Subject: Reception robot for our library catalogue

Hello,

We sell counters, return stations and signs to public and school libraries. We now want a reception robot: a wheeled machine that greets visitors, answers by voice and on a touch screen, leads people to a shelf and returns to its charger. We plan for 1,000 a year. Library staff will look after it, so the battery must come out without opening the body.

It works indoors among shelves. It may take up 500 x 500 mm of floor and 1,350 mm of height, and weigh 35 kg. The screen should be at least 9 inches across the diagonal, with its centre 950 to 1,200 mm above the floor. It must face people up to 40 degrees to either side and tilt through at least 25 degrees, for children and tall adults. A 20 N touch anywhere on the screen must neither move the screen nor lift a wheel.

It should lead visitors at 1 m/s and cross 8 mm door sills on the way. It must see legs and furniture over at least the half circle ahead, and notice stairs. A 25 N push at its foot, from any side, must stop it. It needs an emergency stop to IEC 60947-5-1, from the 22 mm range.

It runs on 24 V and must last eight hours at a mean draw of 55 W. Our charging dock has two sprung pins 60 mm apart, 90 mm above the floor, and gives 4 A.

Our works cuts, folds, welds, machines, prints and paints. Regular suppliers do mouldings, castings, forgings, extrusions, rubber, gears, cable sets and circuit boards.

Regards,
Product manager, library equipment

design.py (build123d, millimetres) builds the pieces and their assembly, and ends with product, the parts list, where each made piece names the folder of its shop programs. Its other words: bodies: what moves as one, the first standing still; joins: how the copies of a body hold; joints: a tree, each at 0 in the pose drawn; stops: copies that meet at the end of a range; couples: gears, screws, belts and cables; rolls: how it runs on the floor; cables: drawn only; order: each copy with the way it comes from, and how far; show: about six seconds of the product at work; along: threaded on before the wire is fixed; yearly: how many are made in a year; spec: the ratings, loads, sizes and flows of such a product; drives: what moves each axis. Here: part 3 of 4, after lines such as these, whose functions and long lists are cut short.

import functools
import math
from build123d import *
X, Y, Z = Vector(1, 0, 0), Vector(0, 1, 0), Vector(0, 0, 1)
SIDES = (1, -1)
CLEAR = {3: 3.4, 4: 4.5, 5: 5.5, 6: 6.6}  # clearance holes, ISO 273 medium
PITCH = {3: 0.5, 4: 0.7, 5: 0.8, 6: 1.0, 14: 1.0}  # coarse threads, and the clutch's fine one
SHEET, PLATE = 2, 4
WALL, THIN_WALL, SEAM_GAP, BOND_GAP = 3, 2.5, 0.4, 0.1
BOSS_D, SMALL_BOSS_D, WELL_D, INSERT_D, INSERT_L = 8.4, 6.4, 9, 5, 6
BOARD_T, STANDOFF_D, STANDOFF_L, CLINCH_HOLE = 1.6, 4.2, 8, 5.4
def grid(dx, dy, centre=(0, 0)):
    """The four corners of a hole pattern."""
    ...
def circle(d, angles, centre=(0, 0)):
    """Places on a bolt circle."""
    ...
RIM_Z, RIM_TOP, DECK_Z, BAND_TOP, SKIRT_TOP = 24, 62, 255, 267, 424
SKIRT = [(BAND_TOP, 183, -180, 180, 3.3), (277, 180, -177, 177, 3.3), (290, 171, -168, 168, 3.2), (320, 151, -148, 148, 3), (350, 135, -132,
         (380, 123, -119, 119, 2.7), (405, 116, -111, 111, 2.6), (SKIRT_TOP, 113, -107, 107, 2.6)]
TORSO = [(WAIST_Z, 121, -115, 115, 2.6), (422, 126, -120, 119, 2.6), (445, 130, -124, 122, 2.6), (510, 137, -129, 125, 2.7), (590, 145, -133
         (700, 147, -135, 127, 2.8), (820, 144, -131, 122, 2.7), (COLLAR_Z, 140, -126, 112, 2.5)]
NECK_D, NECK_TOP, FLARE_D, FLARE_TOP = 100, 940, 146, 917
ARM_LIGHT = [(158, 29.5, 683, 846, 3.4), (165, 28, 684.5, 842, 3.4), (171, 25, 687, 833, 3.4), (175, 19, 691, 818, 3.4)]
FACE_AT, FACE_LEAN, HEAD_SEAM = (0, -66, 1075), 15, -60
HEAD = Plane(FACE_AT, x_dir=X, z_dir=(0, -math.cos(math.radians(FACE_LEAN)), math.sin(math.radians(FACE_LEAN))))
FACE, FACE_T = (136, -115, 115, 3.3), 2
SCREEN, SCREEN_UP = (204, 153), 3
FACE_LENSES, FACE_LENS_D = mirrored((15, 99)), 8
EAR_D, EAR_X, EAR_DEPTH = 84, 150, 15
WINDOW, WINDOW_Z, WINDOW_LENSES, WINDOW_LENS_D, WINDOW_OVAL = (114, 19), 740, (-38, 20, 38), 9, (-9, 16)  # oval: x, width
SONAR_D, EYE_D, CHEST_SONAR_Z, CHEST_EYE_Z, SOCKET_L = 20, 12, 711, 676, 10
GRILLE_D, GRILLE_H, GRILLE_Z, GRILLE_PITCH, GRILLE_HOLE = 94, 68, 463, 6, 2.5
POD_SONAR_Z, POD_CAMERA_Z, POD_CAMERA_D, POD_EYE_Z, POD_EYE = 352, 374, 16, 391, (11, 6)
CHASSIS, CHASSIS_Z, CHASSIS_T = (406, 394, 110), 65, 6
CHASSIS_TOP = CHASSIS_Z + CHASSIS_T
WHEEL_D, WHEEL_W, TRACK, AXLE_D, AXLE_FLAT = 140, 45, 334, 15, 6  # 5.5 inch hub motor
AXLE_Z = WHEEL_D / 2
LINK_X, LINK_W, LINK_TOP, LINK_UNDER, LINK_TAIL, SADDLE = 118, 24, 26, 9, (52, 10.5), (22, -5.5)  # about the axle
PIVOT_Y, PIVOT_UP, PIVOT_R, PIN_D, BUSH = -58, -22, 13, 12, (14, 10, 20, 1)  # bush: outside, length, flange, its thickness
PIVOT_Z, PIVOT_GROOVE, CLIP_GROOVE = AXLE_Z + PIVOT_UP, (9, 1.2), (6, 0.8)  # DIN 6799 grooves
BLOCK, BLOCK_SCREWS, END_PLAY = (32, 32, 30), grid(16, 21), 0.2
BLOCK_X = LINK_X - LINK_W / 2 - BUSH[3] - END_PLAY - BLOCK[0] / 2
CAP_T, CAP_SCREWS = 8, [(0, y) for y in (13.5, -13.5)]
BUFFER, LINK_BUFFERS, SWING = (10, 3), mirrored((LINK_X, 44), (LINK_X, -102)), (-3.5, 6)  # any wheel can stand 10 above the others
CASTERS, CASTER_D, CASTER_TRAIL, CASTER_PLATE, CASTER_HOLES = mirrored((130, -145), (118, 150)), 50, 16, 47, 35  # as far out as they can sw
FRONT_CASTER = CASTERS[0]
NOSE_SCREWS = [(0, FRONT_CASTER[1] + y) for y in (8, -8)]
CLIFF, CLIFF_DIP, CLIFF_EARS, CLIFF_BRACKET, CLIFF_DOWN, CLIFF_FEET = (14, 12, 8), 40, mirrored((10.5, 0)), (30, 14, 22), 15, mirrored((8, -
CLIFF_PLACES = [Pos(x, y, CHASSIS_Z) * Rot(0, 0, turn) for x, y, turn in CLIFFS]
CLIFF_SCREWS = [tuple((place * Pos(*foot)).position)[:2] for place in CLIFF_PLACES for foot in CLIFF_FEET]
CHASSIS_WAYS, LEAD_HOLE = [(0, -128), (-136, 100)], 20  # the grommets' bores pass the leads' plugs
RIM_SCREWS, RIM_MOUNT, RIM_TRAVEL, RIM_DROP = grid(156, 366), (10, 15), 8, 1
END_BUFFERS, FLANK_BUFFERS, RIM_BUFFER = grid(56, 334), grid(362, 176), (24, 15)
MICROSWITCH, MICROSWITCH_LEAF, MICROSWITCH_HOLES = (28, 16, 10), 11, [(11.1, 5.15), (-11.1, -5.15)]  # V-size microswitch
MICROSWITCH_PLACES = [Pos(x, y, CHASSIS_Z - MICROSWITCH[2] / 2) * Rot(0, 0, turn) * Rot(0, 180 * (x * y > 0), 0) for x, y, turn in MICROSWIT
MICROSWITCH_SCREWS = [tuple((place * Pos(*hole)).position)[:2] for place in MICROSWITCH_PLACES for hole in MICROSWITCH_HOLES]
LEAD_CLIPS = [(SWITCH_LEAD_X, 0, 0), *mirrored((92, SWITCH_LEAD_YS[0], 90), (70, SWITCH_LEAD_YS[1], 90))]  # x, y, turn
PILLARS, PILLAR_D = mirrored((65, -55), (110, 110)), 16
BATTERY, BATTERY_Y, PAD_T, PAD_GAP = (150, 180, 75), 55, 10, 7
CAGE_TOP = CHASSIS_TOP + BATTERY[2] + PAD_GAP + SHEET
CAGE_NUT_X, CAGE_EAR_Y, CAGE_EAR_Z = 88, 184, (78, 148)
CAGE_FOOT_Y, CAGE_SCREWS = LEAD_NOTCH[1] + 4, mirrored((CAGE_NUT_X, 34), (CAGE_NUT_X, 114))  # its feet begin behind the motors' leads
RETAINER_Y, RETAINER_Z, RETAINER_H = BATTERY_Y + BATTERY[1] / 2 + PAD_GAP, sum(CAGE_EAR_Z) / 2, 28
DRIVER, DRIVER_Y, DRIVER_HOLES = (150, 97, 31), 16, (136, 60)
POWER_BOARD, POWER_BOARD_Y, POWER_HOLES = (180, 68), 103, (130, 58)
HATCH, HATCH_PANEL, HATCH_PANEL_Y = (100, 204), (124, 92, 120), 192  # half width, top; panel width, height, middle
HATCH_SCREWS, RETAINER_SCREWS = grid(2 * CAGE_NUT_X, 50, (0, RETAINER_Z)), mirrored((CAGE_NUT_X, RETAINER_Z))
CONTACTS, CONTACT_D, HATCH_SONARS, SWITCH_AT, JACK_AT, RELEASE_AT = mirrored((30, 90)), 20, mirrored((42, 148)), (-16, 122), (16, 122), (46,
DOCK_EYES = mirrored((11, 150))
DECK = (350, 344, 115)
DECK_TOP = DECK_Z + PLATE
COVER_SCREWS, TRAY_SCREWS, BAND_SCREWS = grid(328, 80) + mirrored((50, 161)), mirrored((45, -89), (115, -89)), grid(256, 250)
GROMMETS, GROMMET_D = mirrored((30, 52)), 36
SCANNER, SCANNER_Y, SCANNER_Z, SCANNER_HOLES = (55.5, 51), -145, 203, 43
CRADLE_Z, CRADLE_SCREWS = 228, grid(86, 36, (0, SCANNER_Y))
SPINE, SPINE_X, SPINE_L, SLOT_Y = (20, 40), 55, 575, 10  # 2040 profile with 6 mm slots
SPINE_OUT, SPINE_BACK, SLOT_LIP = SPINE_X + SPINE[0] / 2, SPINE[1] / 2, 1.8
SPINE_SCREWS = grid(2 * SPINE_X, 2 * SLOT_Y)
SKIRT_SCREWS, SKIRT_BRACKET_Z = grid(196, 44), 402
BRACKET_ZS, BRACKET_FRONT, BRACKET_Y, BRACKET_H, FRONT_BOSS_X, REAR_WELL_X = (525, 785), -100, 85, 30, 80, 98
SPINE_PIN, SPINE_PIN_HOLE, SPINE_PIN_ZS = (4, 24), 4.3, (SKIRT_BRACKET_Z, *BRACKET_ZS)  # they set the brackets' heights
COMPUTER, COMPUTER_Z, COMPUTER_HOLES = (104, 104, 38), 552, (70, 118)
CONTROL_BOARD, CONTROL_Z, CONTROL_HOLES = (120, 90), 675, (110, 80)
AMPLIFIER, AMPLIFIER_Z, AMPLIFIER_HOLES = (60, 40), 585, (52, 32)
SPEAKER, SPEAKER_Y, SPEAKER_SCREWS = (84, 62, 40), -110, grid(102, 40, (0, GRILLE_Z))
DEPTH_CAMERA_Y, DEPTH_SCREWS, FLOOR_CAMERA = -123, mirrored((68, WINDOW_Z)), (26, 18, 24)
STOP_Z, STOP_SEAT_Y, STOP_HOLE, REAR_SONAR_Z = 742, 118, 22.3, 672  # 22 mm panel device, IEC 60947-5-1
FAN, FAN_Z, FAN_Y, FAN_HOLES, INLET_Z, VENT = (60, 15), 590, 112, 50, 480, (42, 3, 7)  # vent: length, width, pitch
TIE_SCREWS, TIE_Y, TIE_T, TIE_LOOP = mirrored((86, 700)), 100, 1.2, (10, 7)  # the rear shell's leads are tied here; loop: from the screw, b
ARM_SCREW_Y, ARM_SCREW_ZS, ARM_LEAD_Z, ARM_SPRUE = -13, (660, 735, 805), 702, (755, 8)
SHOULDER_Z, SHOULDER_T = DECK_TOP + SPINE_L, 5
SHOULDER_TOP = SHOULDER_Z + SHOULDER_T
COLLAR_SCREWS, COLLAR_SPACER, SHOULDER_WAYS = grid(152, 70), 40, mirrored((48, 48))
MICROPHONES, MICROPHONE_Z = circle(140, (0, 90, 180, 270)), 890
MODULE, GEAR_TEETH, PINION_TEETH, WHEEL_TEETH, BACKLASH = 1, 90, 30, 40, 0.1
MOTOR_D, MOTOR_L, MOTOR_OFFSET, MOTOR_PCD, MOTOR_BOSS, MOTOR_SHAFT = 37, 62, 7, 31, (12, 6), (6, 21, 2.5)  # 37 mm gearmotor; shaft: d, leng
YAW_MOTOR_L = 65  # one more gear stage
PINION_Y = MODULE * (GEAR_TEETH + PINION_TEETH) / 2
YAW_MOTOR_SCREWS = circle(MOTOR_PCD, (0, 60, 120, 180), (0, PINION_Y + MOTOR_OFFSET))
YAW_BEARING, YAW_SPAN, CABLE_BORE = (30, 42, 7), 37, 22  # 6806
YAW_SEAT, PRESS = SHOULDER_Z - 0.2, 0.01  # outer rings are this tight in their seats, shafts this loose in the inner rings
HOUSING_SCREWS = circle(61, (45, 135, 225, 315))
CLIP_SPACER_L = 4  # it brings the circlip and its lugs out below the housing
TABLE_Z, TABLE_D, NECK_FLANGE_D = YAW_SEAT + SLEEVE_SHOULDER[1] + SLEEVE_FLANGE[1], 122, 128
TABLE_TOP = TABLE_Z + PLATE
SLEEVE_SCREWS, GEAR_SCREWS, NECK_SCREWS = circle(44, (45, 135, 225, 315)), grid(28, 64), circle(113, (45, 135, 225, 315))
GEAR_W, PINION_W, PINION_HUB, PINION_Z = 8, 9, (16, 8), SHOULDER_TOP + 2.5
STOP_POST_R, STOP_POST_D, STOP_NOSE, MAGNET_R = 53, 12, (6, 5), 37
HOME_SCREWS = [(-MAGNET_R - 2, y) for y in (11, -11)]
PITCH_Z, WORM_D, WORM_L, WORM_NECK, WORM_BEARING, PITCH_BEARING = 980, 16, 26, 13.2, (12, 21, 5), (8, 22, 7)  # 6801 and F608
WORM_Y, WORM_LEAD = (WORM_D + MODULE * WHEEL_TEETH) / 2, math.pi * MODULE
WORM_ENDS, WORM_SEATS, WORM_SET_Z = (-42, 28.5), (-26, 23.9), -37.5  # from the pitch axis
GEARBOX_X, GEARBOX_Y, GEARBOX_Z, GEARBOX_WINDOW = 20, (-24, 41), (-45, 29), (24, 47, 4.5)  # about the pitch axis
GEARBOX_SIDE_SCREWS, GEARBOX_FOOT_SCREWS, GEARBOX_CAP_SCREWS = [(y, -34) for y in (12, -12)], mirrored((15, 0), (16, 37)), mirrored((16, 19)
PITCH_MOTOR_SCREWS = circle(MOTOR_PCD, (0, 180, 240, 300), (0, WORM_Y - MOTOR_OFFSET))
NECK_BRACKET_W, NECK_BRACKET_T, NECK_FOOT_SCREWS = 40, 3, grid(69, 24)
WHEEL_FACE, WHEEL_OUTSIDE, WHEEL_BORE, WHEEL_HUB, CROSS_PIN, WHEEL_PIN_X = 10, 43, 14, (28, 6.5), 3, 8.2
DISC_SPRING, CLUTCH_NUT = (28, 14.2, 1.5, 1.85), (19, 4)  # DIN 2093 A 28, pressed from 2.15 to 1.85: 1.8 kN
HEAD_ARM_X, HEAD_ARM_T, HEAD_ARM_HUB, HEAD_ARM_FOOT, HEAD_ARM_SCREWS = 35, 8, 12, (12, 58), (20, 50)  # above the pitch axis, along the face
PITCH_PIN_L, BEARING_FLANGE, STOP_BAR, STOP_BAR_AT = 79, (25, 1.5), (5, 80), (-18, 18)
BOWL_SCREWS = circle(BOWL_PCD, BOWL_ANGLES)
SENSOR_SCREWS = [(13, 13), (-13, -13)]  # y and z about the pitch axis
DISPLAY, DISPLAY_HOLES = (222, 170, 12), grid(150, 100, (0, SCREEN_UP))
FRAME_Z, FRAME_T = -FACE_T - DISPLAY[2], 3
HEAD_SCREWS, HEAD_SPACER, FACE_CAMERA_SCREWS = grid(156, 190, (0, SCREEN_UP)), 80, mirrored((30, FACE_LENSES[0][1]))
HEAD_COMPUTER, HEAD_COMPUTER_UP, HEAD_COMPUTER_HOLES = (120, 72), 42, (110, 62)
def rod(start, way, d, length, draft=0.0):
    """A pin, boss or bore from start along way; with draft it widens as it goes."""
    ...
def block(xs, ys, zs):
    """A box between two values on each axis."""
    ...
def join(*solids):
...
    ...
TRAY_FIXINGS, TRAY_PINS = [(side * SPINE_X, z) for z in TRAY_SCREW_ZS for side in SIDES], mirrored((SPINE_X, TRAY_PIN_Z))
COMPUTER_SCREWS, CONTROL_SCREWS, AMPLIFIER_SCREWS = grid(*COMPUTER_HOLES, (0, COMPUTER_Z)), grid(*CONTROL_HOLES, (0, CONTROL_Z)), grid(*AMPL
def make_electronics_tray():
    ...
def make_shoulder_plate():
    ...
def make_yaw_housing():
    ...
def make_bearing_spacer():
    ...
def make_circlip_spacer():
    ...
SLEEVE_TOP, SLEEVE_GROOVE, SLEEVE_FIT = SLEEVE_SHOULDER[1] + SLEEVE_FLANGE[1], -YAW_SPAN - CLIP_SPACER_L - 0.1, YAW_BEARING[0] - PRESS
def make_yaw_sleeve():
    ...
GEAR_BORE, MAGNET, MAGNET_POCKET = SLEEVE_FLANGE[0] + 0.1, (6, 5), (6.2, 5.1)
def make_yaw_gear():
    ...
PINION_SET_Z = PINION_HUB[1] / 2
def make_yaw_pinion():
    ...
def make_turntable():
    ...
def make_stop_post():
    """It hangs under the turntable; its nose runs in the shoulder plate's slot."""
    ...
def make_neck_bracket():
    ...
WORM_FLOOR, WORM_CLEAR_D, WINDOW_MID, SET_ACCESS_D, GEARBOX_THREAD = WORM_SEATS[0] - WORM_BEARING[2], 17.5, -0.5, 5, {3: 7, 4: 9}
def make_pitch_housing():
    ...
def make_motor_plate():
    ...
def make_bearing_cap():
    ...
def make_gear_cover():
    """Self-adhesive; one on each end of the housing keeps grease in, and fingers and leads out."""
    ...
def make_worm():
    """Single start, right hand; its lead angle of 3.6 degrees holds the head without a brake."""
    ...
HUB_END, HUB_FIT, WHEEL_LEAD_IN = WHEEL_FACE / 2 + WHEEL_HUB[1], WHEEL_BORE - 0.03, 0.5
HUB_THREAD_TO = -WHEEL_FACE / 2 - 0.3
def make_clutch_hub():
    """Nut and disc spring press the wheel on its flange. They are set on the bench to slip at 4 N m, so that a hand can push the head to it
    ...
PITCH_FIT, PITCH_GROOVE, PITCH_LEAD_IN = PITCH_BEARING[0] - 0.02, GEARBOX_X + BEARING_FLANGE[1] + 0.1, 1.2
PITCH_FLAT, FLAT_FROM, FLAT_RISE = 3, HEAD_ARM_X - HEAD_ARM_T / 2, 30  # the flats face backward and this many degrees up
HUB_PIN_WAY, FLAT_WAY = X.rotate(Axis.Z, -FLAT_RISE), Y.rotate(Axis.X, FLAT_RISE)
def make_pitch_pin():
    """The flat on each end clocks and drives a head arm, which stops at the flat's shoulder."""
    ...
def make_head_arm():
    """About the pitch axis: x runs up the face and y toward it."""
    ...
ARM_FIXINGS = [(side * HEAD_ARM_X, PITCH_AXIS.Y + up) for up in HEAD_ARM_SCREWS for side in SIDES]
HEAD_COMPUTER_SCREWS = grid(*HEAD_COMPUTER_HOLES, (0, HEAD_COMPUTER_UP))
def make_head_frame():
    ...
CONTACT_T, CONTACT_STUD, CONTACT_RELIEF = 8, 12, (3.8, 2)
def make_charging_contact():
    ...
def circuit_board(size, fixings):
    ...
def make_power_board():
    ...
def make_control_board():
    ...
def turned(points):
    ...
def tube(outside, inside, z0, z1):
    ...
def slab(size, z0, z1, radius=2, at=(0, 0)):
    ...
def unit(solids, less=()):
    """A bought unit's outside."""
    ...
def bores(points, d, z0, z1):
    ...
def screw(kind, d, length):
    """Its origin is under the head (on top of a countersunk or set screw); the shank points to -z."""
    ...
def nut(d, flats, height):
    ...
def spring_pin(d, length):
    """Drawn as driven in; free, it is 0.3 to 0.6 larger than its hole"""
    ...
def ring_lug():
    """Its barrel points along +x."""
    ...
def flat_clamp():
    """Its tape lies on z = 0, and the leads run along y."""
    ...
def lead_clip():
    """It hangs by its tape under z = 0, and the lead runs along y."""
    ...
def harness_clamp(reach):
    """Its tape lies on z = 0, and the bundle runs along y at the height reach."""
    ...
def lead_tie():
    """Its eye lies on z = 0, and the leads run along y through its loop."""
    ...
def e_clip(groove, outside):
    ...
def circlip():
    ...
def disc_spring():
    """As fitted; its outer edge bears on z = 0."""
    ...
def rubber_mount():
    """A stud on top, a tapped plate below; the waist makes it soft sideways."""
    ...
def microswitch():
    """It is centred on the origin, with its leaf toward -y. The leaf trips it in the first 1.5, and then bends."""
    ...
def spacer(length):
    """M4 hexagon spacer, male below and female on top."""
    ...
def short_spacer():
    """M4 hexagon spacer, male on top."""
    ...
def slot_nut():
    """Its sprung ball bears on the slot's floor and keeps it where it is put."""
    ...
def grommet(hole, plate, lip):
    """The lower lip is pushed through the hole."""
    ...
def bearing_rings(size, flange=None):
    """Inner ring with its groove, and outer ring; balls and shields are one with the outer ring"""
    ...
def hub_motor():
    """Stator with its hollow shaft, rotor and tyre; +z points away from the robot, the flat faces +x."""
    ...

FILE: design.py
def caster():
    """Top plate, fork and wheel, standing on the floor."""
    top, r = CHASSIS_Z, CASTER_D / 2
    plate = unit([slab((CASTER_PLATE, CASTER_PLATE), top - 2, top, 4), turned([(0, top - 13), (14, top - 13), (14, top - 11), (8, top - 11), (8, top - 7), (36, top - 7), (36, top - 2), (0, top - 2)])],
                 bores(grid(CASTER_HOLES, CASTER_HOLES), CLEAR[4], top - 2, top))
    cheek = [(-12, top - 8), (12, top - 8), (CASTER_TRAIL + 10, r - 7, 6), (CASTER_TRAIL - 6, r - 7, 6)]
    fork = unit([tube(36, 8.1, top - 10.9, top - 7), rod((-12.2, CASTER_TRAIL, r), X, 6, 24.4), *(Solid.extrude(shape(cheek, Plane.YZ.offset(x)), X * 2) for x in (10.2, -12.2))])
    with BuildPart() as wheel:
        revolve(shape([(3.05, -10), (r, -10, 5), (r, 10, 5), (3.05, 10)], Plane.XZ), Axis.Z)
    return plate, fork, wheel.part


def gearmotor(long):
    """Case and output shaft, which runs along +z from the face; the case lies toward +y and the flat faces +x."""
    centre, (d, length, flat) = (0, MOTOR_OFFSET), MOTOR_SHAFT
    case = unit([*bores([centre], MOTOR_D, 38 - long, 0), *bores([centre], 33, 14 - long, 38 - long), *bores([centre], 35, -long, 14 - long), rod((0, 0, 0), Z, *MOTOR_BOSS)],
                [*bores(MOTOR_THREADS, 3, -5, 0), rod((0, 0, -8), Z, d + 0.06, 20)])
    return case, unit([rod((0, 0, -8), Z, d, length + 8)], [block((flat, d), (-d, d), (MOTOR_BOSS[1] + 2, length))])


MOTOR_THREADS = circle(MOTOR_PCD, range(0, 360, 60), (0, MOTOR_OFFSET))


def worm_wheel():
    """A stock wheel for this worm. Its throat wraps the worm and its gaps follow the thread, so that the teeth bear along lines. It drives the clutch hub by friction alone."""
    throat, hob, twist = WORM_D / 2 - MODULE, WORM_D / 2 + 1.25 * MODULE, math.degrees(2 / (WORM_D * WHEEL_TEETH))
    sections = [Pos(0, 0, z) * Rot(0, 0, twist * z) * teeth(WHEEL_TEETH, hob - math.sqrt(hob ** 2 - z ** 2), WHEEL_OUTSIDE) for z in (WHEEL_FACE * k / 4 for k in range(-2, 3))]
    with BuildPart() as wheel:
        join(Solid.make_loft([section.outer_wire() for section in sections]))
        cut(Solid.make_torus(WORM_Y, throat), rod((0, 0, -WHEEL_FACE), Z, WHEEL_BORE, 2 * WHEEL_FACE))
        chamfer(wheel.edges().filter_by(GeomType.CIRCLE).filter_by(lambda edge: edge.is_closed), WHEEL_LEAD_IN)
    return wheel.part


def angle_sensor():
    body = unit([tube(26, 12.1, 3, 8), *bores(SENSOR_SCREWS, 6.4, 0, 8), Solid.extrude(shape([(14.5, 11.5), (11.5, 14.5), (-14.5, -11.5), (-11.5, -14.5)], Plane.XY.offset(3)), Z * 5)],
                [*bores(SENSOR_SCREWS, CLEAR[3], 0, 8), *bores([(0, 0)], 12.1, 0, 8)])
    return body, tube(12, PITCH_FIT - 0.06, 3, 8)


def eared(size, ears, ear_z, spots, d, radius=3):
    """A case on z = 0 with a flange for its screws."""
    return unit([slab(size, 0, size[2], radius), slab(ears, *ear_z, radius)], bores(spots, d, *ear_z))


def round_sensor(d):
    """Its flange seats on z = 0 and it looks along +z."""
    return turned([(0, -8), (d * 0.6, -8), (d * 0.6, -2), (d + 3, -2), (d + 3, 0), (d, 0), (d, SOCKET_L - 0.6), (d - 1.2, SOCKET_L), (d - 4, SOCKET_L), (d - 4, SOCKET_L - 0.5), (0, SOCKET_L - 0.5)])


def module(size, fixings, parts):
    """A bought board with the blocks (x, y, width, depth, height) of its parts."""
    return unit([*(Solid.extrude(face, Z * BOARD_T) for face in circuit_board(size, fixings).faces()),
                 *(block((x - w / 2, x + w / 2), (y - d / 2, y + d / 2), (BOARD_T, BOARD_T + h)) for x, y, w, d, h in parts)])


def laser_scanner():
    side, height = SCANNER
    return unit([slab((side, side), 0, 35, 5), turned([(0, 35), (48, 35), (48, height - 2), (44, height), (0, height)])], bores(grid(SCANNER_HOLES, SCANNER_HOLES), 3, 0, 6))


def wheel_driver():
    w, d, h = DRIVER
    return unit([slab((w, d), 0, 3), slab((w - 30, d), 3, h)], [*bores(grid(*DRIVER_HOLES), CLEAR[4], 0, 3), *(block((x - 2, x + 2), (-30, 30), (h - 4, h)) for x in range(-48, 49, 8))])


def computer():
    w, d, h = COMPUTER
    return unit([slab((w, d), 0, h, 6), slab((COMPUTER_HOLES[0] + 12, COMPUTER_HOLES[1] + 10), 0, 2, 3)],
                [*bores(grid(*COMPUTER_HOLES), CLEAR[4], 0, 2), *(block((x - 2, x + 2), (-d / 2, d / 2), (h - 6, h)) for x in range(-40, 41, 8))])


def speaker():
    back = SPEAKER[2] - (SPEAKER_EAR_Y - SPEAKER_Y)
    spots = [(x, z - GRILLE_Z) for x, z in SPEAKER_SCREWS]
    return unit([eared(SPEAKER, (112, 50), (back - 2.5, back), spots, CLEAR[3])], [turned([(0, SPEAKER[2] - 5), (18, SPEAKER[2] - 8), (54, SPEAKER[2]), (0, SPEAKER[2])])])


def depth_camera():
    ear = DEPTH_CAMERA_Y - DEPTH_EAR_Y
    return unit([slab((124, 22), -20, 0, 4), slab((146, 12), ear - 2, ear, 3), *window_lenses(Plane.XY, 0, 9)],
                [*bores([(x, 0) for x, _ in DEPTH_SCREWS], CLEAR[3], ear - 2, ear), *window_lenses(Plane.XY.offset(8.5), -3, 0.5)])


def touch_display():
    feet = [(x, y - SCREEN_UP) for x, y in DISPLAY_HOLES]
    return unit([block((-SCREEN[0] / 2, SCREEN[0] / 2), (-SCREEN[1] / 2, SCREEN[1] / 2), (-FACE_T, 0)), slab(DISPLAY, FRAME_Z + 3, -FACE_T), *bores(feet, 8, FRAME_Z, FRAME_Z + 3)],
                bores(feet, 3, FRAME_Z, FRAME_Z + 6))


def face_camera():
    return unit([slab((68, 14), 0, 7), *bores([(x, 0) for x, _ in FACE_LENSES], FACE_LENS_D, 7, -FRAME_Z - 0.4)], bores([(x, 0) for x, _ in FACE_CAMERA_SCREWS], 3, 0, 6))


def fan():
    side, depth = FAN
    blades = [Rot(0, 0, a) * Pos(20, 0, depth / 2) * Rot(35, 0, 0) * Box(18, 12, 1, mode=Mode.PRIVATE) for a in range(0, 360, 60)]
    frame = unit([slab((side, side), 0, depth, 4)], [*bores([(0, 0)], side - 3, 0, depth), *bores(grid(FAN_HOLES, FAN_HOLES), CLEAR[4], 0, depth)])
    return unit([frame, *bores([(0, 0)], 25, 0, depth), *blades])


def stop_button():
    return turned([(0, -36), (20, -36), (20, -12), (22, -12), (22, 0), (29, 0), (29, 6), (20, 8), (20, 13), (40, 15), (40, 21), (32, 25), (0, 27)])


def rocker_switch():
    paddle = Solid.extrude(shape([(-8.3, 2), (8.3, 2), (8.3, 5), (-8.3, 3)], across(-5)), Y * 10)
    return unit([block((-9.5, 9.5), (-6.35, 6.35), (-11, 0)), block((-10.5, 10.5), (-7.5, 7.5), (0, 2)), paddle, *(block((x - 0.4, x + 0.4), (-2.4, 2.4), (-17, -11)) for x in (3.5, -3.5))])


def band_strip():
    w, d, r = DECK
    return unit([slab((w - 2, d - 2), 0, 2, r - 1)], [slab((w - 10, d - 10), 0, 2, r - 5)])


# ================================================================ assembly
def on(point, way=Z, x=None):
    """The place at a point whose z runs along way."""
    return Plane(point, x_dir=x, z_dir=way).location


def level(points, z):
    return [(x, y, z) for x, y in points]


def upright(points, y):
    return [(x, y, z) for x, z in points]


def many(piece, spots, way=Z, frame=Location()):
    return [frame * on(spot, way) * piece for spot in spots]


def fasteners(name, spots, way=Z, frame=Location()):
    kind, size = SCREWS[name].split()
    return many(screw(kind, *map(float, size.lstrip("M").split("x"))), spots, way, frame)


SCREWS = {
    "Caster screw": "ISO7380 M4x8", "Cliff sensor screw": "ISO7380 M3x6", "Axle screw": "ISO4762 M6x20", "Pivot block screw": "ISO4762 M5x16", "Caster pad screw": "ISO4762 M6x30",
    "Cage screw": "ISO7380 M4x10", "Retainer screw": "ISO7380 M4x8", "Driver screw": "ISO7380 M4x8", "Power board screw": "ISO7380 M3x6", "Pillar foot screw": "ISO4762 M6x16",
    "Rim screw": "ISO7380 M4x6", "Hatch screw": "ISO7380 M4x8", "Scanner screw": "ISO7380 M3x6", "Spine foot screw": "ISO4762 M5x16", "Deck screw": "ISO4762 M6x16",
    "Cover screw": "TAPPING 4.2x13", "Band screw": "ISO7380 M3x12", "Skirt bracket screw": "ISO7380 M4x6", "Skirt screw": "ISO7380 M4x8", "Shell bracket screw": "ISO7380 M4x6",
    "Tray screw": "ISO7380 M4x6", "Computer screw": "ISO7380 M4x6", "Control board screw": "ISO7380 M3x6", "Amplifier screw": "ISO7380 M3x6", "Shoulder screw": "ISO4762 M5x16",
    "Housing screw": "ISO7380 M4x12", "Yaw motor screw": "ISO7380 M3x8", "Pinion set screw": "ISO4026 M3x5", "Home switch screw": "ISO7380 M3x8", "Turntable screw": "ISO7380 M4x12",
    "Gear screw": "ISO7380 M4x12", "Neck foot screw": "ISO7380 M4x8", "Neck side screw": "ISO7380 M4x10", "Pitch motor screw": "ISO10642 M3x8", "Motor plate screw": "ISO4762 M3x10",
    "Bearing cap screw": "ISO4762 M3x10", "Worm set screw": "ISO4026 M3x3", "Angle sensor screw": "ISO7380 M3x12", "Neck cover screw": "ISO7380 M3x6", "Collar screw": "ISO7380 M4x12",
    "Speaker screw": "TAPPING 2.9x9.5", "Depth camera screw": "TAPPING 2.9x9.5", "Side shell screw": "TAPPING 2.9x13", "Torso front screw": "TAPPING 4.2x13", "Fan screw": "TAPPING 4.2x25",
    "Torso rear screw": "ISO7380 M4x8", "Head frame screw": "ISO7380 M4x12", "Head computer screw": "ISO7380 M3x6", "Face camera screw": "ISO7380 M3x8", "Display screw": "ISO7380 M3x8",
    "Head shell screw": "ISO7380 M4x8", "Cradle screw": "TAPPING 2.9x9.5", "Stop post screw": "ISO10642 M4x12", "Cliff bracket screw": "ISO7380 M3x6", "Bumper switch screw": "ISO7380 M3x14",
    "Bowl screw": "TAPPING 2.9x9.5", "Arm set screw": "ISO4026 M4x8", "Bumper buffer screw": "ISO7380 M5x20", "Lead tie screw": "TAPPING 2.9x9.5",
}
LOCKED = ("Caster screw", "Cage screw", "Driver screw", "Neck foot screw", "Neck side screw", "Head frame screw", "Pinion set screw", "Worm set screw", "Arm set screw", "Cliff bracket screw",
          "Axle screw", "Pivot block screw", "Caster pad screw", "Bumper buffer screw", "Stop post screw", "Yaw motor screw", "Pitch motor screw", "Turntable screw")  # metal on metal, where it turns or shakes
FACE_PLACE = HEAD.location
FLANKS = [on((0, 0, 0), X * side, Y * side) for side in SIDES]
HUBS = [on((side * TRACK / 2, 0, AXLE_Z), X * side, -Z) for side in SIDES]
EARS = [FACE_PLACE * on((side * EAR_X, 0, HEAD_SEAM), X * side) for side in SIDES]
PITCH_PLACE, GEARBOX = on((0, 0, PITCH_Z), X, Y), Pos(0, 0, PITCH_Z)
ARM_PLACES = [on((side * HEAD_ARM_X, 0, PITCH_Z), X, HEAD.y_dir) for side in SIDES]
MOTOR_FACE_Z, TRAY_BACK = PITCH_Z + GEARBOX_Z[0] - PLATE, SPINE_BACK + SHEET
POWER_PLACE = Pos(0, POWER_BOARD_Y, CAGE_TOP - SHEET + STANDOFF_L)
CONTROL_PLACE = on((0, SPINE_BACK + STANDOFF_L, CONTROL_Z), Y, -X)
SKIRT_SLOTS = [[(side * SPINE_OUT, y, SKIRT_BRACKET_Z) for y in (SLOT_Y, -SLOT_Y)] for side in SIDES]
BRACKET_SLOTS = [[(side * SPINE_OUT, y, z) for z in BRACKET_ZS for y in (SLOT_Y, -SLOT_Y)] for side in SIDES]
PIN_X, LUG_Y, HARNESS_Y = BLOCK_X - BLOCK[0] / 2, HATCH_PANEL_Y - THIN_WALL - 4.7, GROMMETS[0][1] + 24

if __name__ == "__main__":
    link, axle_cap, caster_pad, pivot_block, pivot_pin = make_swing_link(), make_axle_cap(), make_caster_pad(), make_pivot_block(), make_pivot_pin()
    spine_post, skirt_bracket, shell_bracket, neck_bracket, head_arm = make_spine_post(), make_skirt_bracket(), make_shell_bracket(), make_neck_bracket(), make_head_arm()
    side_light, ear, gear_cover, cliff_bracket = make_side_light(), make_ear(), make_gear_cover(), make_cliff_bracket()
    (stator, rotor, tyre), (caster_plate, caster_fork, caster_wheel), (motor, motor_shaft), (sensor, sensor_rotor) = hub_motor(), caster(), gearmotor(MOTOR_L), angle_sensor()
    yaw_rings, worm_rings, pitch_rings = bearing_rings(YAW_BEARING), bearing_rings(WORM_BEARING), bearing_rings(PITCH_BEARING, BEARING_FLANGE)

    bush = turned([(PIN_D, -BUSH[1] + BUSH[3]), (BUSH[0] + 0.04, -BUSH[1] + BUSH[3]), (BUSH[0] + 0.04, 0), (BUSH[2], 0), (BUSH[2], BUSH[3]), (PIN_D, BUSH[3])])
    clinch_nut = turned([(4, -0.9), (CLINCH_HOLE, -0.9), (CLINCH_HOLE, 0), (7.9, 0), (7.9, 2), (4, 2)])
    clip, t_nut, standoff, insert, sonar = e_clip(CLIP_GROOVE, 12), slot_nut(), tube(STANDOFF_D, 3, 0, STANDOFF_L), tube(INSERT_D, 4, -INSERT_L, 0), round_sensor(SONAR_D)
    cliff, side_strip, ear_ring = eared(CLIFF, (CLIFF_BRACKET[0] - 2, CLIFF[1]), (0, 2), CLIFF_EARS, CLEAR[3], 2), slab((10, 120), 0, 2, 1), tube(66, 50, -11.6, -10)
    spine_pin, bumper_switch, chassis_clip = spring_pin(*SPINE_PIN), microswitch(), lead_clip()
    yaw_seats = [(0, 0, YAW_SEAT - depth) for depth in (YAW_BEARING[2], YAW_SPAN)]
    worm_seats = [(0, WORM_Y, PITCH_Z + z) for z in (WORM_FLOOR, WORM_SEATS[1])]
    pitch_seats = [on((side * (GEARBOX_X + BEARING_FLANGE[1] - PITCH_BEARING[2]), 0, PITCH_Z), X * side) for side in SIDES]
    assembly = Compound(children=[
        # running gear
        Pos(0, 0, CHASSIS_Z) * make_chassis_plate(),  # Chassis plate-1
        *many(caster_plate, level(CASTERS, 0)),  # Caster plate
        *[Pos(x, y, 0) * caster_fork for x, y in CASTERS],  # Caster fork
        *many(caster_wheel, [(x, y + CASTER_TRAIL, CASTER_D / 2) for x, y in CASTERS], X),  # Caster wheel
        *fasteners("Caster screw", level(CASTER_SCREWS, CHASSIS_Z - 2), -Z),  # Caster screw
        *[place * cliff_bracket for place in CLIFF_PLACES],  # Cliff bracket
        *[place * CLIFF_SEAT.location * cliff for place in CLIFF_PLACES],  # Cliff sensor
        *[s for place in CLIFF_PLACES for s in fasteners("Cliff sensor screw", level(CLIFF_EARS, 2), Z, place * CLIFF_SEAT.location)],  # Cliff sensor screw
        *fasteners("Cliff bracket screw", level(CLIFF_SCREWS, CHASSIS_Z - SHEET), -Z),  # Cliff bracket screw
        *[place * bumper_switch for place in MICROSWITCH_PLACES],  # Bumper switch
        *fasteners("Bumper switch screw", level(MICROSWITCH_SCREWS, CHASSIS_Z - MICROSWITCH[2]), -Z),  # Bumper switch screw
        *[Pos(x, y, CHASSIS_Z) * Rot(0, 0, turn) * chassis_clip for x, y, turn in LEAD_CLIPS],  # Lead clip
        *many(grommet(LEAD_HOLE, CHASSIS_T, 1.5), level(CHASSIS_WAYS, CHASSIS_Z)),  # Chassis grommet
        *[Pos(side * LINK_X, 0, AXLE_Z) * link for side in SIDES],  # Swing link
        *[on((side * LINK_X + way * LINK_W / 2, PIVOT_Y, PIVOT_Z), X * way) * bush for side in SIDES for way in SIDES],  # Pivot bush
        *[hub * stator for hub in HUBS],  # Hub motor stator
        *[hub * rotor for hub in HUBS],  # Hub motor rotor
        *[hub * tyre for hub in HUBS],  # Tyre
        *[Pos(side * LINK_X, 0, AXLE_Z - AXLE_FLAT - CAP_T) * axle_cap for side in SIDES],  # Axle cap
        *fasteners("Axle screw", [(side * LINK_X, y, AXLE_Z - AXLE_FLAT - CAP_T) for side in SIDES for _, y in CAP_SCREWS], -Z),  # Axle screw
        *[on((side * FRONT_CASTER[0], FRONT_CASTER[1], CHASSIS_Z), Z, X * side) * caster_pad for side in SIDES],  # Caster pad
        *fasteners("Caster pad screw", [(side * LINK_X, y, AXLE_Z + LINK_TOP) for side in SIDES for _, y in NOSE_SCREWS]),  # Caster pad screw
        *[on((side * BLOCK_X, PIVOT_Y, CHASSIS_Z), -Z, X * side) * pivot_block for side in SIDES],  # Pivot block
        *[on((side * PIN_X, PIVOT_Y, PIVOT_Z), X * side) * pivot_pin for side in SIDES],  # Pivot pin
        *[on((side * (PIN_X + PIN_GROOVE_AT + 0.05), PIVOT_Y, PIVOT_Z), X * side, Z) * e_clip(PIVOT_GROOVE, 18.5) for side in SIDES],  # Pivot clip
        *fasteners("Pivot block screw", level(PIVOT_SCREWS, CHASSIS_TOP)),  # Pivot block screw
        *many(rod((0, 0, 0), -Z, *BUFFER), level(LINK_BUFFERS, CHASSIS_TOP), -Z),  # Droop buffer
        # supply
        Pos(0, BATTERY_Y, CHASSIS_TOP) * slab(BATTERY, 0, BATTERY[2], 5),  # Battery-1
        Pos(0, 0, CHASSIS_TOP) * make_battery_cage(),  # Battery cage-1
        *many(slab((100, 20), -PAD_T, 0), [(0, y, CAGE_TOP - SHEET) for y in (DRIVER_Y, POWER_BOARD_Y)]),  # Cage pad
        *fasteners("Cage screw", level(CAGE_SCREWS, CHASSIS_Z), -Z),  # Cage screw
        *many(clinch_nut, level(CAGE_SCREWS, CHASSIS_TOP + SHEET)),  # Foot clinch nut
        *many(clinch_nut, upright(HATCH_SCREWS + RETAINER_SCREWS, CAGE_EAR_Y - SHEET), -Y),  # Ear clinch nut
        *many(clinch_nut, level(DRIVER_SCREWS, CAGE_TOP - SHEET), -Z),  # Cage clinch nut
        Pos(0, 0, RETAINER_Z) * make_battery_retainer(),  # Battery retainer-1
        on((0, RETAINER_Y, RETAINER_Z), Y, X) * slab((100, 20), -PAD_T, 0),  # Retainer pad-1
        *fasteners("Retainer screw", upright(RETAINER_SCREWS, CAGE_EAR_Y + SHEET), Y),  # Retainer screw
        Pos(0, DRIVER_Y, CAGE_TOP) * wheel_driver(),  # Wheel driver-1
        *fasteners("Driver screw", level(DRIVER_SCREWS, CAGE_TOP + 3)),  # Driver screw
        *many(standoff, level(POWER_SCREWS, CAGE_TOP - SHEET)),  # Power standoff
        POWER_PLACE * make_power_board(),  # Power board-1
        *fasteners("Power board screw", level(POWER_SCREWS, POWER_PLACE.position.Z + BOARD_T)),  # Power board screw
        *many(make_pillar(), level(PILLARS, CHASSIS_TOP)),  # Pillar
        *fasteners("Pillar foot screw", level(PILLARS, CHASSIS_Z), -Z),  # Pillar foot screw
        # base shells
        *many(rubber_mount(), level(RIM_SCREWS, RIM_SEAT)),  # Bumper mount
        *many(tube(RIM_BUFFER[0], CLEAR[5], -RIM_BUFFER[1], 0), level(END_BUFFERS + FLANK_BUFFERS, CHASSIS_Z)),  # Bumper buffer
        *fasteners("Bumper buffer screw", level(END_BUFFERS + FLANK_BUFFERS, CHASSIS_Z - RIM_BUFFER[1]), -Z),  # Bumper buffer screw
        make_bumper_rim(),  # Bumper rim-1
        *fasteners("Rim screw", level(RIM_SCREWS, RIM_SEAT - THIN_WALL), -Z),  # Rim screw
        make_base_cover(),  # Base cover-1
        make_rear_hatch(),  # Rear hatch-1
        *many(make_charging_contact(), upright(CONTACTS, HATCH_PANEL_Y), Y),  # Charging contact
        *many(nut(5, 8, 4.7), upright(CONTACTS, HATCH_PANEL_Y - THIN_WALL), -Y),  # Contact nut
        *[on(spot, -Y, Z) * ring_lug() for spot in upright(CONTACTS, LUG_Y)],  # Contact lug
        *many(nut(5, 8, 2.7), upright(CONTACTS, LUG_Y - 0.8), -Y),  # Lug nut
        on((SWITCH_AT[0], HATCH_PANEL_Y, SWITCH_AT[1]), Y, X) * rocker_switch(),  # Main switch-1
        on((RELEASE_AT[0], HATCH_PANEL_Y, RELEASE_AT[1]), Y, X) * rocker_switch(),  # Brake release switch-1
        on((JACK_AT[0], HATCH_PANEL_Y, JACK_AT[1]), Y) * turned([(0, -13), (6.5, -13), (6.5, -8), (8, -8), (8, 0), (10, 0), (10, 2), (5.6, 2), (5.6, -7), (0, -7)]),  # Charging socket-1
        on((JACK_AT[0], HATCH_PANEL_Y - THIN_WALL, JACK_AT[1]), -Y) * nut(8, 13, 4),  # Socket nut-1
        *many(sonar, upright(HATCH_SONARS, HATCH_PANEL_Y - SOCKET_L), Y),  # Hatch ultrasonic sensor
        *many(round_sensor(EYE_D), upright(DOCK_EYES, HATCH_PANEL_Y - SOCKET_L), Y),  # Docking receiver
        *fasteners("Hatch screw", upright(HATCH_SCREWS, CAGE_EAR_Y + THIN_WALL), Y),  # Hatch screw
        make_scanner_tray(),  # Scanner tray-1
        Pos(0, SCANNER_Y, SCANNER_Z) * laser_scanner(),  # Laser scanner-1
        *fasteners("Scanner screw", level(SCANNER_SCREWS, SCANNER_Z - SHEET), -Z),  # Scanner screw
        make_scanner_cradle(),  # Scanner cradle-1
        *fasteners("Cradle screw", level(CRADLE_SCREWS, CRADLE_Z - SHEET), -Z),  # Cradle screw
        Pos(0, 0, DECK_Z) * make_deck(),  # Deck-1
        *many(grommet(GROMMET_D, PLATE, 2.5), level(GROMMETS, DECK_Z)),  # Deck grommet
        *fasteners("Deck screw", level(PILLARS, DECK_TOP)),  # Deck screw
        *fasteners("Cover screw", level(COVER_SCREWS + TRAY_SCREWS, DECK_TOP)),  # Cover screw
        Pos(0, 0, DECK_TOP) * band_strip(),  # Band LED strip-1
        make_light_band(),  # Light band-1
        *fasteners("Band screw", level(BAND_SCREWS, BAND_TOP)),  # Band screw
        # spine and skirt
        *[Pos(side * SPINE_X, 0, DECK_TOP) * spine_post for side in SIDES],  # Spine post
        *fasteners("Spine foot screw", level(SPINE_SCREWS, DECK_Z), -Z),  # Spine foot screw
        *[on((side * (SPINE_OUT - SPINE[0]), 0, z), X * side) * spine_pin for side in SIDES for z in SPINE_PIN_ZS],  # Bracket pin
        *many(spine_pin, upright(TRAY_PINS, 0), Y),  # Tray pin
        *[on(spot, X * side, Y) * t_nut for side, spots in zip(SIDES, SKIRT_SLOTS) for spot in spots],  # Skirt slot nut
        *[on((side * SPINE_OUT, 0, SKIRT_BRACKET_Z), Z, X * side) * skirt_bracket for side in SIDES],  # Skirt bracket
        *many(clinch_nut, level(SKIRT_SCREWS, SKIRT_TOP - WALL - SHEET), -Z),  # Skirt clinch nut
        *[s for side, spots in zip(SIDES, SKIRT_SLOTS) for s in fasteners("Skirt bracket screw", spots, X * side, Pos(side * SHEET, 0, 0))],  # Skirt bracket screw
        make_skirt(),  # Skirt-1
        make_sensor_pod(),  # Sensor pod-1
        on((0, POD_SONAR_Y, POD_SONAR_Z), -Y) * sonar,  # Skirt ultrasonic sensor-1
        on((0, POD_CAMERA_Y, POD_CAMERA_Z), -Y, X) * unit([round_sensor(POD_CAMERA_D), slab(FLOOR_CAMERA, -FLOOR_CAMERA[2], -6)]),  # Floor camera-1
        on((0, round(skin_y(SKIRT, POD_EYE_Z, -1)) + 9, POD_EYE_Z), -Y, X) * pill(Plane.XY, (0, 0), POD_EYE, 9),  # Infrared receiver-1
        *fasteners("Skirt screw", level(SKIRT_SCREWS, SKIRT_TOP)),  # Skirt screw
        *[on(spot, X * side, Y) * t_nut for side, spots in zip(SIDES, BRACKET_SLOTS) for spot in spots],  # Bracket slot nut
        *[on((side * SPINE_OUT, 0, z), Z * side, X * side) * shell_bracket for z in BRACKET_ZS for side in SIDES],  # Shell bracket
        *many(clinch_nut, upright(REAR_WELLS, BRACKET_Y - SHEET), -Y),  # Bracket clinch nut
        *[on((side * SPINE_OUT, HARNESS_Y, BRACKET_ZS[0]), X * -side, Y) * harness_clamp(SPINE_OUT - GROMMETS[0][0]) for side in SIDES],  # Harness clamp
        *[s for side, spots in zip(SIDES, BRACKET_SLOTS) for s in fasteners("Shell bracket screw", spots, X * side, Pos(side * SHEET, 0, 0))],  # Shell bracket screw
        *[on(spot, Y, X) * t_nut for spot in upright(TRAY_FIXINGS, SPINE_BACK)],  # Tray slot nut
        across(TRAY_BACK).location * make_electronics_tray(),  # Electronics tray-1
        *fasteners("Tray screw", upright(TRAY_FIXINGS, TRAY_BACK), Y),  # Tray screw
        *many(clinch_nut, upright(COMPUTER_SCREWS, SPINE_BACK), -Y),  # Tray clinch nut
        on((0, TRAY_BACK, COMPUTER_Z), Y, X) * computer(),  # Navigation computer-1
        *fasteners("Computer screw", upright(COMPUTER_SCREWS, TRAY_BACK + 2), Y),  # Computer screw
        *many(standoff, upright(CONTROL_SCREWS, SPINE_BACK), Y),  # Control standoff
        CONTROL_PLACE * make_control_board(),  # Control board-1
        *fasteners("Control board screw", upright(CONTROL_SCREWS, SPINE_BACK + STANDOFF_L + BOARD_T), Y),  # Control board screw
        *many(standoff, upright(AMPLIFIER_SCREWS, TRAY_BACK), -Y),  # Amplifier standoff
        on((0, TRAY_BACK - STANDOFF_L, AMPLIFIER_Z), -Y, X) * module(AMPLIFIER, AMPLIFIER_HOLES, [(0, 0, 20, 16, 10), (0, -15, 30, 7, 8), (0, 15, 30, 7, 8)]),  # Audio amplifier-1
        *fasteners("Amplifier screw", upright(AMPLIFIER_SCREWS, TRAY_BACK - STANDOFF_L - BOARD_T), -Y),  # Amplifier screw
        # yaw
        Pos(0, 0, SHOULDER_Z) * make_shoulder_plate(),  # Shoulder plate-1
        *fasteners("Shoulder screw", level(SPINE_SCREWS, SHOULDER_TOP)),  # Shoulder screw
        *many(grommet(LEAD_HOLE, SHOULDER_T, 1.5), level(SHOULDER_WAYS, SHOULDER_Z)),  # Shoulder grommet
        Pos(0, 0, SHOULDER_Z) * make_yaw_housing(),  # Yaw housing-1
        *fasteners("Housing screw", level(HOUSING_SCREWS, SHOULDER_TOP)),  # Housing screw
        *many(yaw_rings[1], yaw_seats),  # Yaw bearing outer ring
        *many(yaw_rings[0], yaw_seats),  # Yaw bearing inner ring
        Pos(0, 0, YAW_SEAT - YAW_SPAN + YAW_BEARING[2]) * make_bearing_spacer(),  # Bearing spacer-1
        Pos(0, 0, YAW_SEAT) * make_yaw_sleeve(),  # Yaw sleeve-1
        Pos(0, 0, YAW_SEAT - YAW_SPAN - CLIP_SPACER_L) * make_circlip_spacer(),  # Circlip spacer-1
        Pos(0, 0, YAW_SEAT + SLEEVE_GROOVE - 0.05) * circlip(),  # Sleeve circlip-1
        Pos(0, PINION_Y, SHOULDER_Z) * gearmotor(YAW_MOTOR_L)[0],  # Yaw motor-1
        on((0, PINION_Y, SHOULDER_Z), Z, Y) * motor_shaft,  # Yaw motor shaft-1
        *fasteners("Yaw motor screw", level(YAW_MOTOR_SCREWS, SHOULDER_TOP)),  # Yaw motor screw
        on((0, PINION_Y, PINION_Z), Z, Y) * make_yaw_pinion(),  # Yaw pinion-1
        *fasteners("Pinion set screw", [(0, PINION_Y + MOTOR_SHAFT[2] + 5, PINION_Z + PINION_SET_Z)], Y),  # Pinion set screw
        Pos(HOME_SCREWS[0][0], 0, SHOULDER_TOP) * eared((10, 14, 10), (10, 30), (0, 3), [(0, y) for _, y in HOME_SCREWS], CLEAR[3], 1),  # Home switch-1
        *fasteners("Home switch screw", level(HOME_SCREWS, SHOULDER_TOP + 3)),  # Home switch screw
        Pos(0, 0, TABLE_Z) * make_yaw_gear(),  # Yaw gear-1
        Pos(-MAGNET_R, 0, TABLE_Z - MAGNET_POCKET[1]) * rod((0, 0, 0), Z, *MAGNET),  # Home magnet-1
        Pos(0, 0, TABLE_Z) * make_turntable(),  # Turntable-1
        Pos(0, -STOP_POST_R, TABLE_Z) * make_stop_post(),  # Stop post-1
        *fasteners("Stop post screw", [(0, -STOP_POST_R, TABLE_TOP)]),  # Stop post screw
        *fasteners("Gear screw", level(GEAR_SCREWS, TABLE_TOP)),  # Gear screw
        *fasteners("Turntable screw", level(SLEEVE_SCREWS, TABLE_TOP)),  # Turntable screw
        # pitch
        *[on((0, 0, TABLE_TOP), Z, X * side) * neck_bracket for side in SIDES],  # Neck bracket
        *fasteners("Neck foot screw", level(NECK_FOOT_SCREWS, TABLE_TOP + NECK_BRACKET_T)),  # Neck foot screw
        GEARBOX * make_pitch_housing(),  # Pitch housing-1
        *[s for side in SIDES for s in fasteners("Neck side screw", [(side * (GEARBOX_X + NECK_BRACKET_T), y, z) for y, z in GEARBOX_SIDE_SCREWS], X * side, GEARBOX)],  # Neck side screw
        *many(worm_rings[1], worm_seats),  # Worm bearing outer ring
        *many(worm_rings[0], worm_seats),  # Worm bearing inner ring
        on((0, WORM_Y, PITCH_Z), Z, -Y) * make_worm(),  # Worm-1
        Pos(0, 0, PITCH_Z + GEARBOX_Z[1]) * make_bearing_cap(),  # Bearing cap-1
        *fasteners("Bearing cap screw", level(GEARBOX_CAP_SCREWS, GEARBOX_Z[1] + PLATE), Z, GEARBOX),  # Bearing cap screw
        *[on((0, y, PITCH_Z + WINDOW_MID), way, X) * gear_cover for y, way in zip(GEARBOX_Y, (-Y, Y))],  # Gear cover
        on((0, GEARBOX_Y[0], PITCH_Z + GEARBOX_Z[0] + 9), -Y, X) * flat_clamp(),  # Neck lead clamp-1
        Pos(0, 0, PITCH_Z + GEARBOX_Z[0]) * make_motor_plate(),  # Motor plate-1
        on((0, WORM_Y, MOTOR_FACE_Z), Z, -X) * motor,  # Pitch motor-1
        on((0, WORM_Y, MOTOR_FACE_Z), Z, Y) * motor_shaft,  # Pitch motor shaft-1
        *fasteners("Pitch motor screw", level(PITCH_MOTOR_SCREWS, MOTOR_FACE_Z + PLATE)),  # Pitch motor screw
        *fasteners("Motor plate screw", level(GEARBOX_FOOT_SCREWS, MOTOR_FACE_Z), -Z),  # Motor plate screw
        *fasteners("Worm set screw", [(0, WORM_Y + MOTOR_SHAFT[2] + 3, PITCH_Z + WORM_SET_Z)], Y),  # Worm set screw
        *[seat * pitch_rings[1] for seat in pitch_seats],  # Pitch bearing outer ring
        *[seat * pitch_rings[0] for seat in pitch_seats],  # Pitch bearing inner ring
        PITCH_PLACE * worm_wheel(),  # Worm wheel-1
        PITCH_PLACE * make_clutch_hub(),  # Clutch hub-1
        on((-WHEEL_FACE / 2, 0, PITCH_Z), -X) * disc_spring(),  # Clutch disc spring-1
        on((-WHEEL_FACE / 2 - DISC_SPRING[3], 0, PITCH_Z), -X) * nut(WHEEL_BORE, *CLUTCH_NUT),  # Clutch nut-1
        on((0, 0, PITCH_Z), X, FLAT_WAY) * make_pitch_pin(),  # Pitch pin-1
        on((WHEEL_PIN_X, -12, PITCH_Z), Y) * spring_pin(CROSS_PIN, 24),  # Wheel cross pin-1
        *[on((side * (PITCH_GROOVE + 0.05), 0, PITCH_Z), X * side, -Z) * clip for side in SIDES],  # Pitch clip
        on((-STOP_BAR[1] / 2, STOP_BAR_AT[0], PITCH_Z + STOP_BAR_AT[1]), X) * spring_pin(*STOP_BAR),  # Pitch stop pin-1
        on((GEARBOX_X, 0, PITCH_Z), X, Y) * sensor,  # Angle sensor-1
        on((GEARBOX_X, 0, PITCH_Z), X, Y) * sensor_rotor,  # Angle sensor rotor-1
        *fasteners("Angle sensor screw", [(GEARBOX_X + 8, y, z) for y, z in SENSOR_SCREWS], X, GEARBOX),  # Angle sensor screw
        Pos(0, 0, TABLE_TOP) * make_neck_cover(),  # Neck cover-1
        *fasteners("Neck cover screw", level(NECK_SCREWS, TABLE_TOP + THIN_WALL)),  # Neck cover screw
        GEARBOX * make_neck_bowl(),  # Neck bowl-1
        *fasteners("Bowl screw", level(BOWL_SCREWS, NECK_TOP + THIN_WALL)),  # Bowl screw
        # torso
        make_torso_front(),  # Torso front-1
        make_chest_window(),  # Chest window-1
        on((0, DEPTH_CAMERA_Y, WINDOW_Z), -Y, X) * depth_camera(),  # Depth camera-1
        *fasteners("Depth camera screw", upright(DEPTH_SCREWS, DEPTH_EAR_Y + 2), Y),  # Depth camera screw
        on((0, socket_y(TORSO, CHEST_SONAR_Z, -1), CHEST_SONAR_Z), -Y) * sonar,  # Chest ultrasonic sensor-1
        on((0, socket_y(TORSO, CHEST_EYE_Z, -1), CHEST_EYE_Z), -Y) * round_sensor(EYE_D),  # Presence sensor-1
        on((0, SPEAKER_Y + SPEAKER[2], GRILLE_Z), -Y, X) * speaker(),  # Speaker-1
        *fasteners("Speaker screw", upright(SPEAKER_SCREWS, SPEAKER_EAR_Y + 2.5), Y),  # Speaker screw
        FLANKS[0] * make_side_shell(),  # Side shell-1
        FLANKS[1] * make_right_side_shell(),  # Right side shell-1
        *[place * Pos(0, ARM_LEAD_Z + 70, ARM_LIGHT[0][0]) * side_strip for place in FLANKS],  # Side LED strip
        *[place * side_light for place in FLANKS],  # Side light
        *[s for side in SIDES for s in fasteners("Side shell screw", [(side * arm_seat(z)[1], ARM_SCREW_Y, z) for z in ARM_SCREW_ZS], X * -side)],  # Side shell screw
        *fasteners("Torso front screw", upright(FRONT_BOSSES, BRACKET_FRONT + SHEET), Y),  # Torso front screw
        make_collar(),  # Collar-1
        *many(insert, level(COLLAR_SCREWS, SHOULDER_TOP + COLLAR_SPACER), -Z),  # Collar insert
        *many(short_spacer(), level(COLLAR_SCREWS, SHOULDER_TOP)),  # Collar spacer
        Pos(0, 0, MICROPHONE_Z) * tube(152, 128, -BOARD_T, 0),  # Microphone array-1
        *fasteners("Collar screw", level(COLLAR_SCREWS, SHOULDER_Z), -Z),  # Collar screw
        make_torso_rear(),  # Torso rear-1
        on((0, STOP_SEAT_Y, STOP_Z), Y) * stop_button(),  # Emergency stop button-1
        on((0, STOP_SEAT_Y - WALL, STOP_Z), -Y) * nut(22, 26, 5),  # Stop button nut-1
        on((0, socket_y(TORSO, REAR_SONAR_Z, 1), REAR_SONAR_Z), Y) * sonar,  # Back ultrasonic sensor-1
        on((0, FAN_Y - FAN[1], FAN_Z), Y, X) * fan(),  # Fan-1
        *fasteners("Fan screw", upright(FAN_SCREWS, FAN_Y - FAN[1]), -Y),  # Fan screw
        *[on(spot, -Y, X * -side) * lead_tie() for side, spot in zip(SIDES, upright(TIE_SCREWS, TIE_Y))],  # Lead tie
        *fasteners("Lead tie screw", upright(TIE_SCREWS, TIE_Y - TIE_T), -Y),  # Lead tie screw
        *fasteners("Torso rear screw", upright(REAR_WELLS, BRACKET_Y + THIN_WALL), Y),  # Torso rear screw
        # head
        *[place * head_arm for place in ARM_PLACES],  # Head arm
        *fasteners("Arm set screw", [place.position + FLAT_WAY * (PITCH_FLAT + 8) for place in ARM_PLACES], FLAT_WAY),  # Arm set screw
        FACE_PLACE * Pos(0, 0, FRAME_Z) * make_head_frame(),  # Head frame-1
        *fasteners("Head frame screw", level(ARM_FIXINGS, FRAME_Z), Z, FACE_PLACE),  # Head frame screw
        *many(standoff, level(HEAD_COMPUTER_SCREWS, FRAME_Z), -Z, FACE_PLACE),  # Head standoff
        FACE_PLACE * on((0, HEAD_COMPUTER_UP, FRAME_Z - STANDOFF_L), -Z, -X) * module(HEAD_COMPUTER, HEAD_COMPUTER_HOLES, [(0, 4, 44, 44, 14), (0, -30, 90, 9, 9), (42, 4, 14, 30, 7), (-42, 4, 14, 30, 7)]),  # Head computer-1
        *fasteners("Head computer screw", level(HEAD_COMPUTER_SCREWS, FRAME_Z - STANDOFF_L - BOARD_T), -Z, FACE_PLACE),  # Head computer screw
        FACE_PLACE * Pos(0, FACE_LENSES[0][1], FRAME_Z) * face_camera(),  # Face camera-1
        *fasteners("Face camera screw", level(FACE_CAMERA_SCREWS, FRAME_Z - FRAME_T), -Z, FACE_PLACE),  # Face camera screw
        FACE_PLACE * Pos(0, SCREEN_UP, 0) * touch_display(),  # Touch display-1
        *fasteners("Display screw", level(DISPLAY_HOLES, FRAME_Z - FRAME_T), -Z, FACE_PLACE),  # Display screw

        FACE_PLACE * make_head_front(),  # Head front-1
        FACE_PLACE * make_face_panel(),  # Face panel-1
        *many(insert, level(HEAD_SCREWS, FRAME_Z), -Z, FACE_PLACE),  # Head insert
        *[place * ear for place in EARS],  # Ear
        *[place * ear_ring for place in EARS],  # Ear LED ring
        *many(spacer(HEAD_SPACER), level(HEAD_SCREWS, FRAME_Z - FRAME_T), -Z, FACE_PLACE),  # Head spacer
        FACE_PLACE * make_head_rear(),  # Head rear-1
        *fasteners("Head shell screw", level(HEAD_SCREWS, HEAD_WELL_Z - THIN_WALL), -Z, FACE_PLACE),  # Head shell screw
    ])


# ================================================================ product
def made(name, material, finish, **more):
    return name, {"folder": name.lower().replace(" ", "_"), "material": material, "finish": finish, **more}


def bought(name, what, finish, grams, material="ABS", **more):
    return name, {"bought": what, "finish": finish, "grams": grams, "material": material, **more}


def thread(d, points, z0, z1, male=False, pitch=None):
    return [{"male": male, "d": d, "pitch": pitch or PITCH[d], "from": [x, y, z0], "to": [x, y, z1]} for x, y in points]


def each(name, count, first=1):
    return [f"{name}-{k}" for k in range(first, first + count)]


def put(copies, way=None, travel=30, **more):
    copies = [copies] if isinstance(copies, str) else copies
    return {"put": copies, **({"from": list(way), "travel": travel} if way is not None else {}), **more}


def group(name, *steps):
    return {"group": name, "steps": list(steps)}


def both(name, count, way, travel=30):
    """The copies on the +x side come from way, the others from its mirror image."""
    return [put(each(name, count, 1 + k * count), Vector(side * way.X, way.Y, way.Z), travel) for k, side in enumerate(SIDES)]


WHITE, SILVER, BLUE, STEEL, ALLOY, ZINC = "#f1f1ef plastic", "#c4c6cc paint", "#2f78ea plastic", "mild steel S235", "aluminium 6061-T6", "zinc steel"
HUB_MOTOR, CASTER = "5.5 inch brushless hub motor 24 V 100 W, 3 N m, 8 A peak, with 1024-line encoder and rubber tyre", "swivel caster 50 mm, 30 kg, top plate 47 x 47, holes 35 x 35"
GEARMOTORS = {"Yaw": "DC gear motor 37 mm, 24 V 10 W, 1:168, 1.1 N m at 0.6 A, 67 rpm, suppressed, with Hall encoder",
              "Pitch": "DC gear motor 37 mm, 24 V 10 W, 1:56, 0.4 N m at 0.6 A, 200 rpm, suppressed, with Hall encoder"}
ANGLE_SENSOR = "hollow-shaft absolute magnetic encoder, 8 mm bore, 3.3 V"
SONAR = "ultrasonic range sensor 20 mm, 5 V, serial bus"
ORIGIN = [(0, 0)]
PIECES = dict([
    *(made(name, "ABS V0", WHITE) for name in ("Bumper rim", "Base cover", "Rear hatch")),  # flame-retardant round the battery
    *(made(name, "ABS", WHITE) for name in ("Skirt", "Sensor pod", "Torso front", "Torso rear", "Side shell", "Right side shell", "Head front", "Head rear")),
    made("Collar", "ABS", SILVER), *(made(name, "ABS", "#9a9ba1 paint") for name in ("Neck cover", "Neck bowl")), made("Scanner tray", "ABS V0", "#464b66 plastic"), made("Light band", "PC", BLUE),
    made("Side light", "PC", "#62a0f2 plastic"), made("Ear", "PC", "#cfd4ee plastic"), made("Chest window", "PC", "#08080a plastic"), made("Face panel", "acrylic", "#0d1016 plastic"),
    *(made(name, STEEL, ZINC) for name in ("Chassis plate", "Cliff bracket", "Battery cage", "Battery retainer", "Scanner cradle", "Skirt bracket", "Shell bracket", "Turntable", "Neck bracket", "Motor plate", "Bearing cap")),
    *(made(name, "structural steel S355", ZINC) for name in ("Axle cap", "Caster pad")), made("Stop post", "free-cutting steel 11SMnPb30", ZINC), made("Gear cover", "PC", "black plastic"),
    made("Deck", STEEL, "black paint"), made("Electronics tray", "aluminium 5052-H32", "aluminium"), made("Head frame", "aluminium 5052-H32", "aluminium"),
    *(made(name, ALLOY, "aluminium") for name in ("Swing link", "Pillar", "Shoulder plate", "Yaw housing", "Bearing spacer", "Circlip spacer", "Yaw sleeve", "Head arm")),
    *(made(name, "aluminium 6063-T6", "aluminium") for name in ("Pivot block", "Spine post", "Pitch housing")),
    made("Pivot pin", "stainless steel 303", "stainless steel"),
    made("Yaw gear", "acetal (POM)", "#e8e4d4 plastic"), made("Yaw pinion", "brass C360", "brass"), made("Worm", "steel C45", "steel"),
    made("Pitch pin", "steel C45", "steel"), made("Charging contact", "brass C360", "nickel", threads=thread(5, ORIGIN, -2, -CONTACT_STUD, True)),
    made("Clutch hub", "free-cutting steel 11SMnPb30", "steel", threads=thread(WHEEL_BORE, ORIGIN, HUB_THREAD_TO, -HUB_END, True)),
    made("Power board", "FR4", "green plastic"), made("Control board", "FR4", "green plastic"),
    bought("Hub motor stator", HUB_MOTOR, "steel", 1150, "steel"), bought("Hub motor rotor", HUB_MOTOR, "aluminium", 850, "aluminium"), bought("Tyre", HUB_MOTOR, "grey rubber", 300, "rubber"),
    bought("Caster plate", CASTER, ZINC, 70, "steel"), bought("Caster fork", CASTER, ZINC, 70, "steel"), bought("Caster wheel", CASTER, "grey plastic", 50, "PA6"),
    bought("Pivot bush", "flanged plain bush 12 x 14 x 10", "bronze", 4, "sintered bronze"),
    bought("Cliff sensor", "time-of-flight cliff sensor 5 V, 25 degree cone, 100 readings a second, serial bus", "black plastic", 4),
    bought("Bumper switch", "leaf-lever microswitch 28 x 16 x 10, normally closed, gold contacts, 30 V 0.1 A", "black plastic", 7),
    bought("Lead clip", "self-adhesive cable clip 14 x 14", "black plastic", 1, "PA6"),
    bought("Bumper buffer", "rubber buffer 24 x 15, 70 Shore A, bonded on a steel sleeve 8 x 5.5", "black rubber", 10, "rubber"),
    bought("Bumper mount", "rubber mount 10 x 15, waisted to 7.5, with steel M4 stud and steel M4 socket, 1.2 N/mm in shear", "black rubber", 4, "rubber",
           threads=thread(4, ORIGIN, 0, 4.5) + thread(4, ORIGIN, RIM_MOUNT[1], RIM_MOUNT[1] + 6, True)),
    bought("Battery", "lithium-ion battery pack 24 V 25 Ah with protection board and thermistor", "#2a5caa plastic", 3000, "PVC"),
    *(bought(name, "self-adhesive foam pad 100 x 20 x 10", "black foam", 1, "foam") for name in ("Cage pad", "Retainer pad")),
    bought("Wheel driver", "two-channel hub motor servo driver 24 V 15 A, CAN, with braking stop input", "black paint", 430, "aluminium"),
    bought("Laser scanner", "360 degree laser scanner 5 V 2 W, 40 m", "black plastic", 105, threads=thread(3, grid(SCANNER_HOLES, SCANNER_HOLES), 0, 6)),
    bought("Deck grommet", "rubber grommet 36 x 30", "black rubber", 4, "rubber"),
    *(bought(f"{where} grommet", f"rubber grommet 20 x 14 for {plate} mm plate", "black rubber", 1, "rubber") for where, plate in (("Chassis", CHASSIS_T), ("Shoulder", SHOULDER_T))),
    bought("Band LED strip", "side-emitting addressable LED strip 5 V 4 W", "white plastic", 15, "FR4"),
    bought("Side LED strip", "addressable LED strip 5 V 0.5 W", "white plastic", 2, "FR4"), bought("Ear LED ring", "addressable LED ring 5 V 0.5 W", "white plastic", 4, "FR4"),
    *(bought(f"{where} ultrasonic sensor", SONAR, "#bdbdbf plastic", 8) for where in ("Hatch", "Skirt", "Chest", "Back")),
    bought("Floor camera", "time-of-flight depth camera, 110 degrees high by 80 wide, 0.2 to 3 m, USB 5 V 2 W", "black plastic", 16),
    bought("Infrared receiver", "infrared beacon receiver 5 V", "black plastic", 1), bought("Docking receiver", "infrared beacon receiver 12 mm, 5 V", "black plastic", 3),
    bought("Presence sensor", "infrared presence sensor 12 mm, 5 V", "#55565a plastic", 4),
    bought("Navigation computer", "fanless computer 12 V 12 W, 8 GB, with inertial sensor", "dark grey paint", 620, "aluminium"),
    bought("Audio amplifier", "class D audio amplifier module 12 V 10 W", "blue plastic", 25, "FR4"), bought("Speaker", "boxed loudspeaker 4 ohm 10 W", "#8c8c8e plastic", 240),
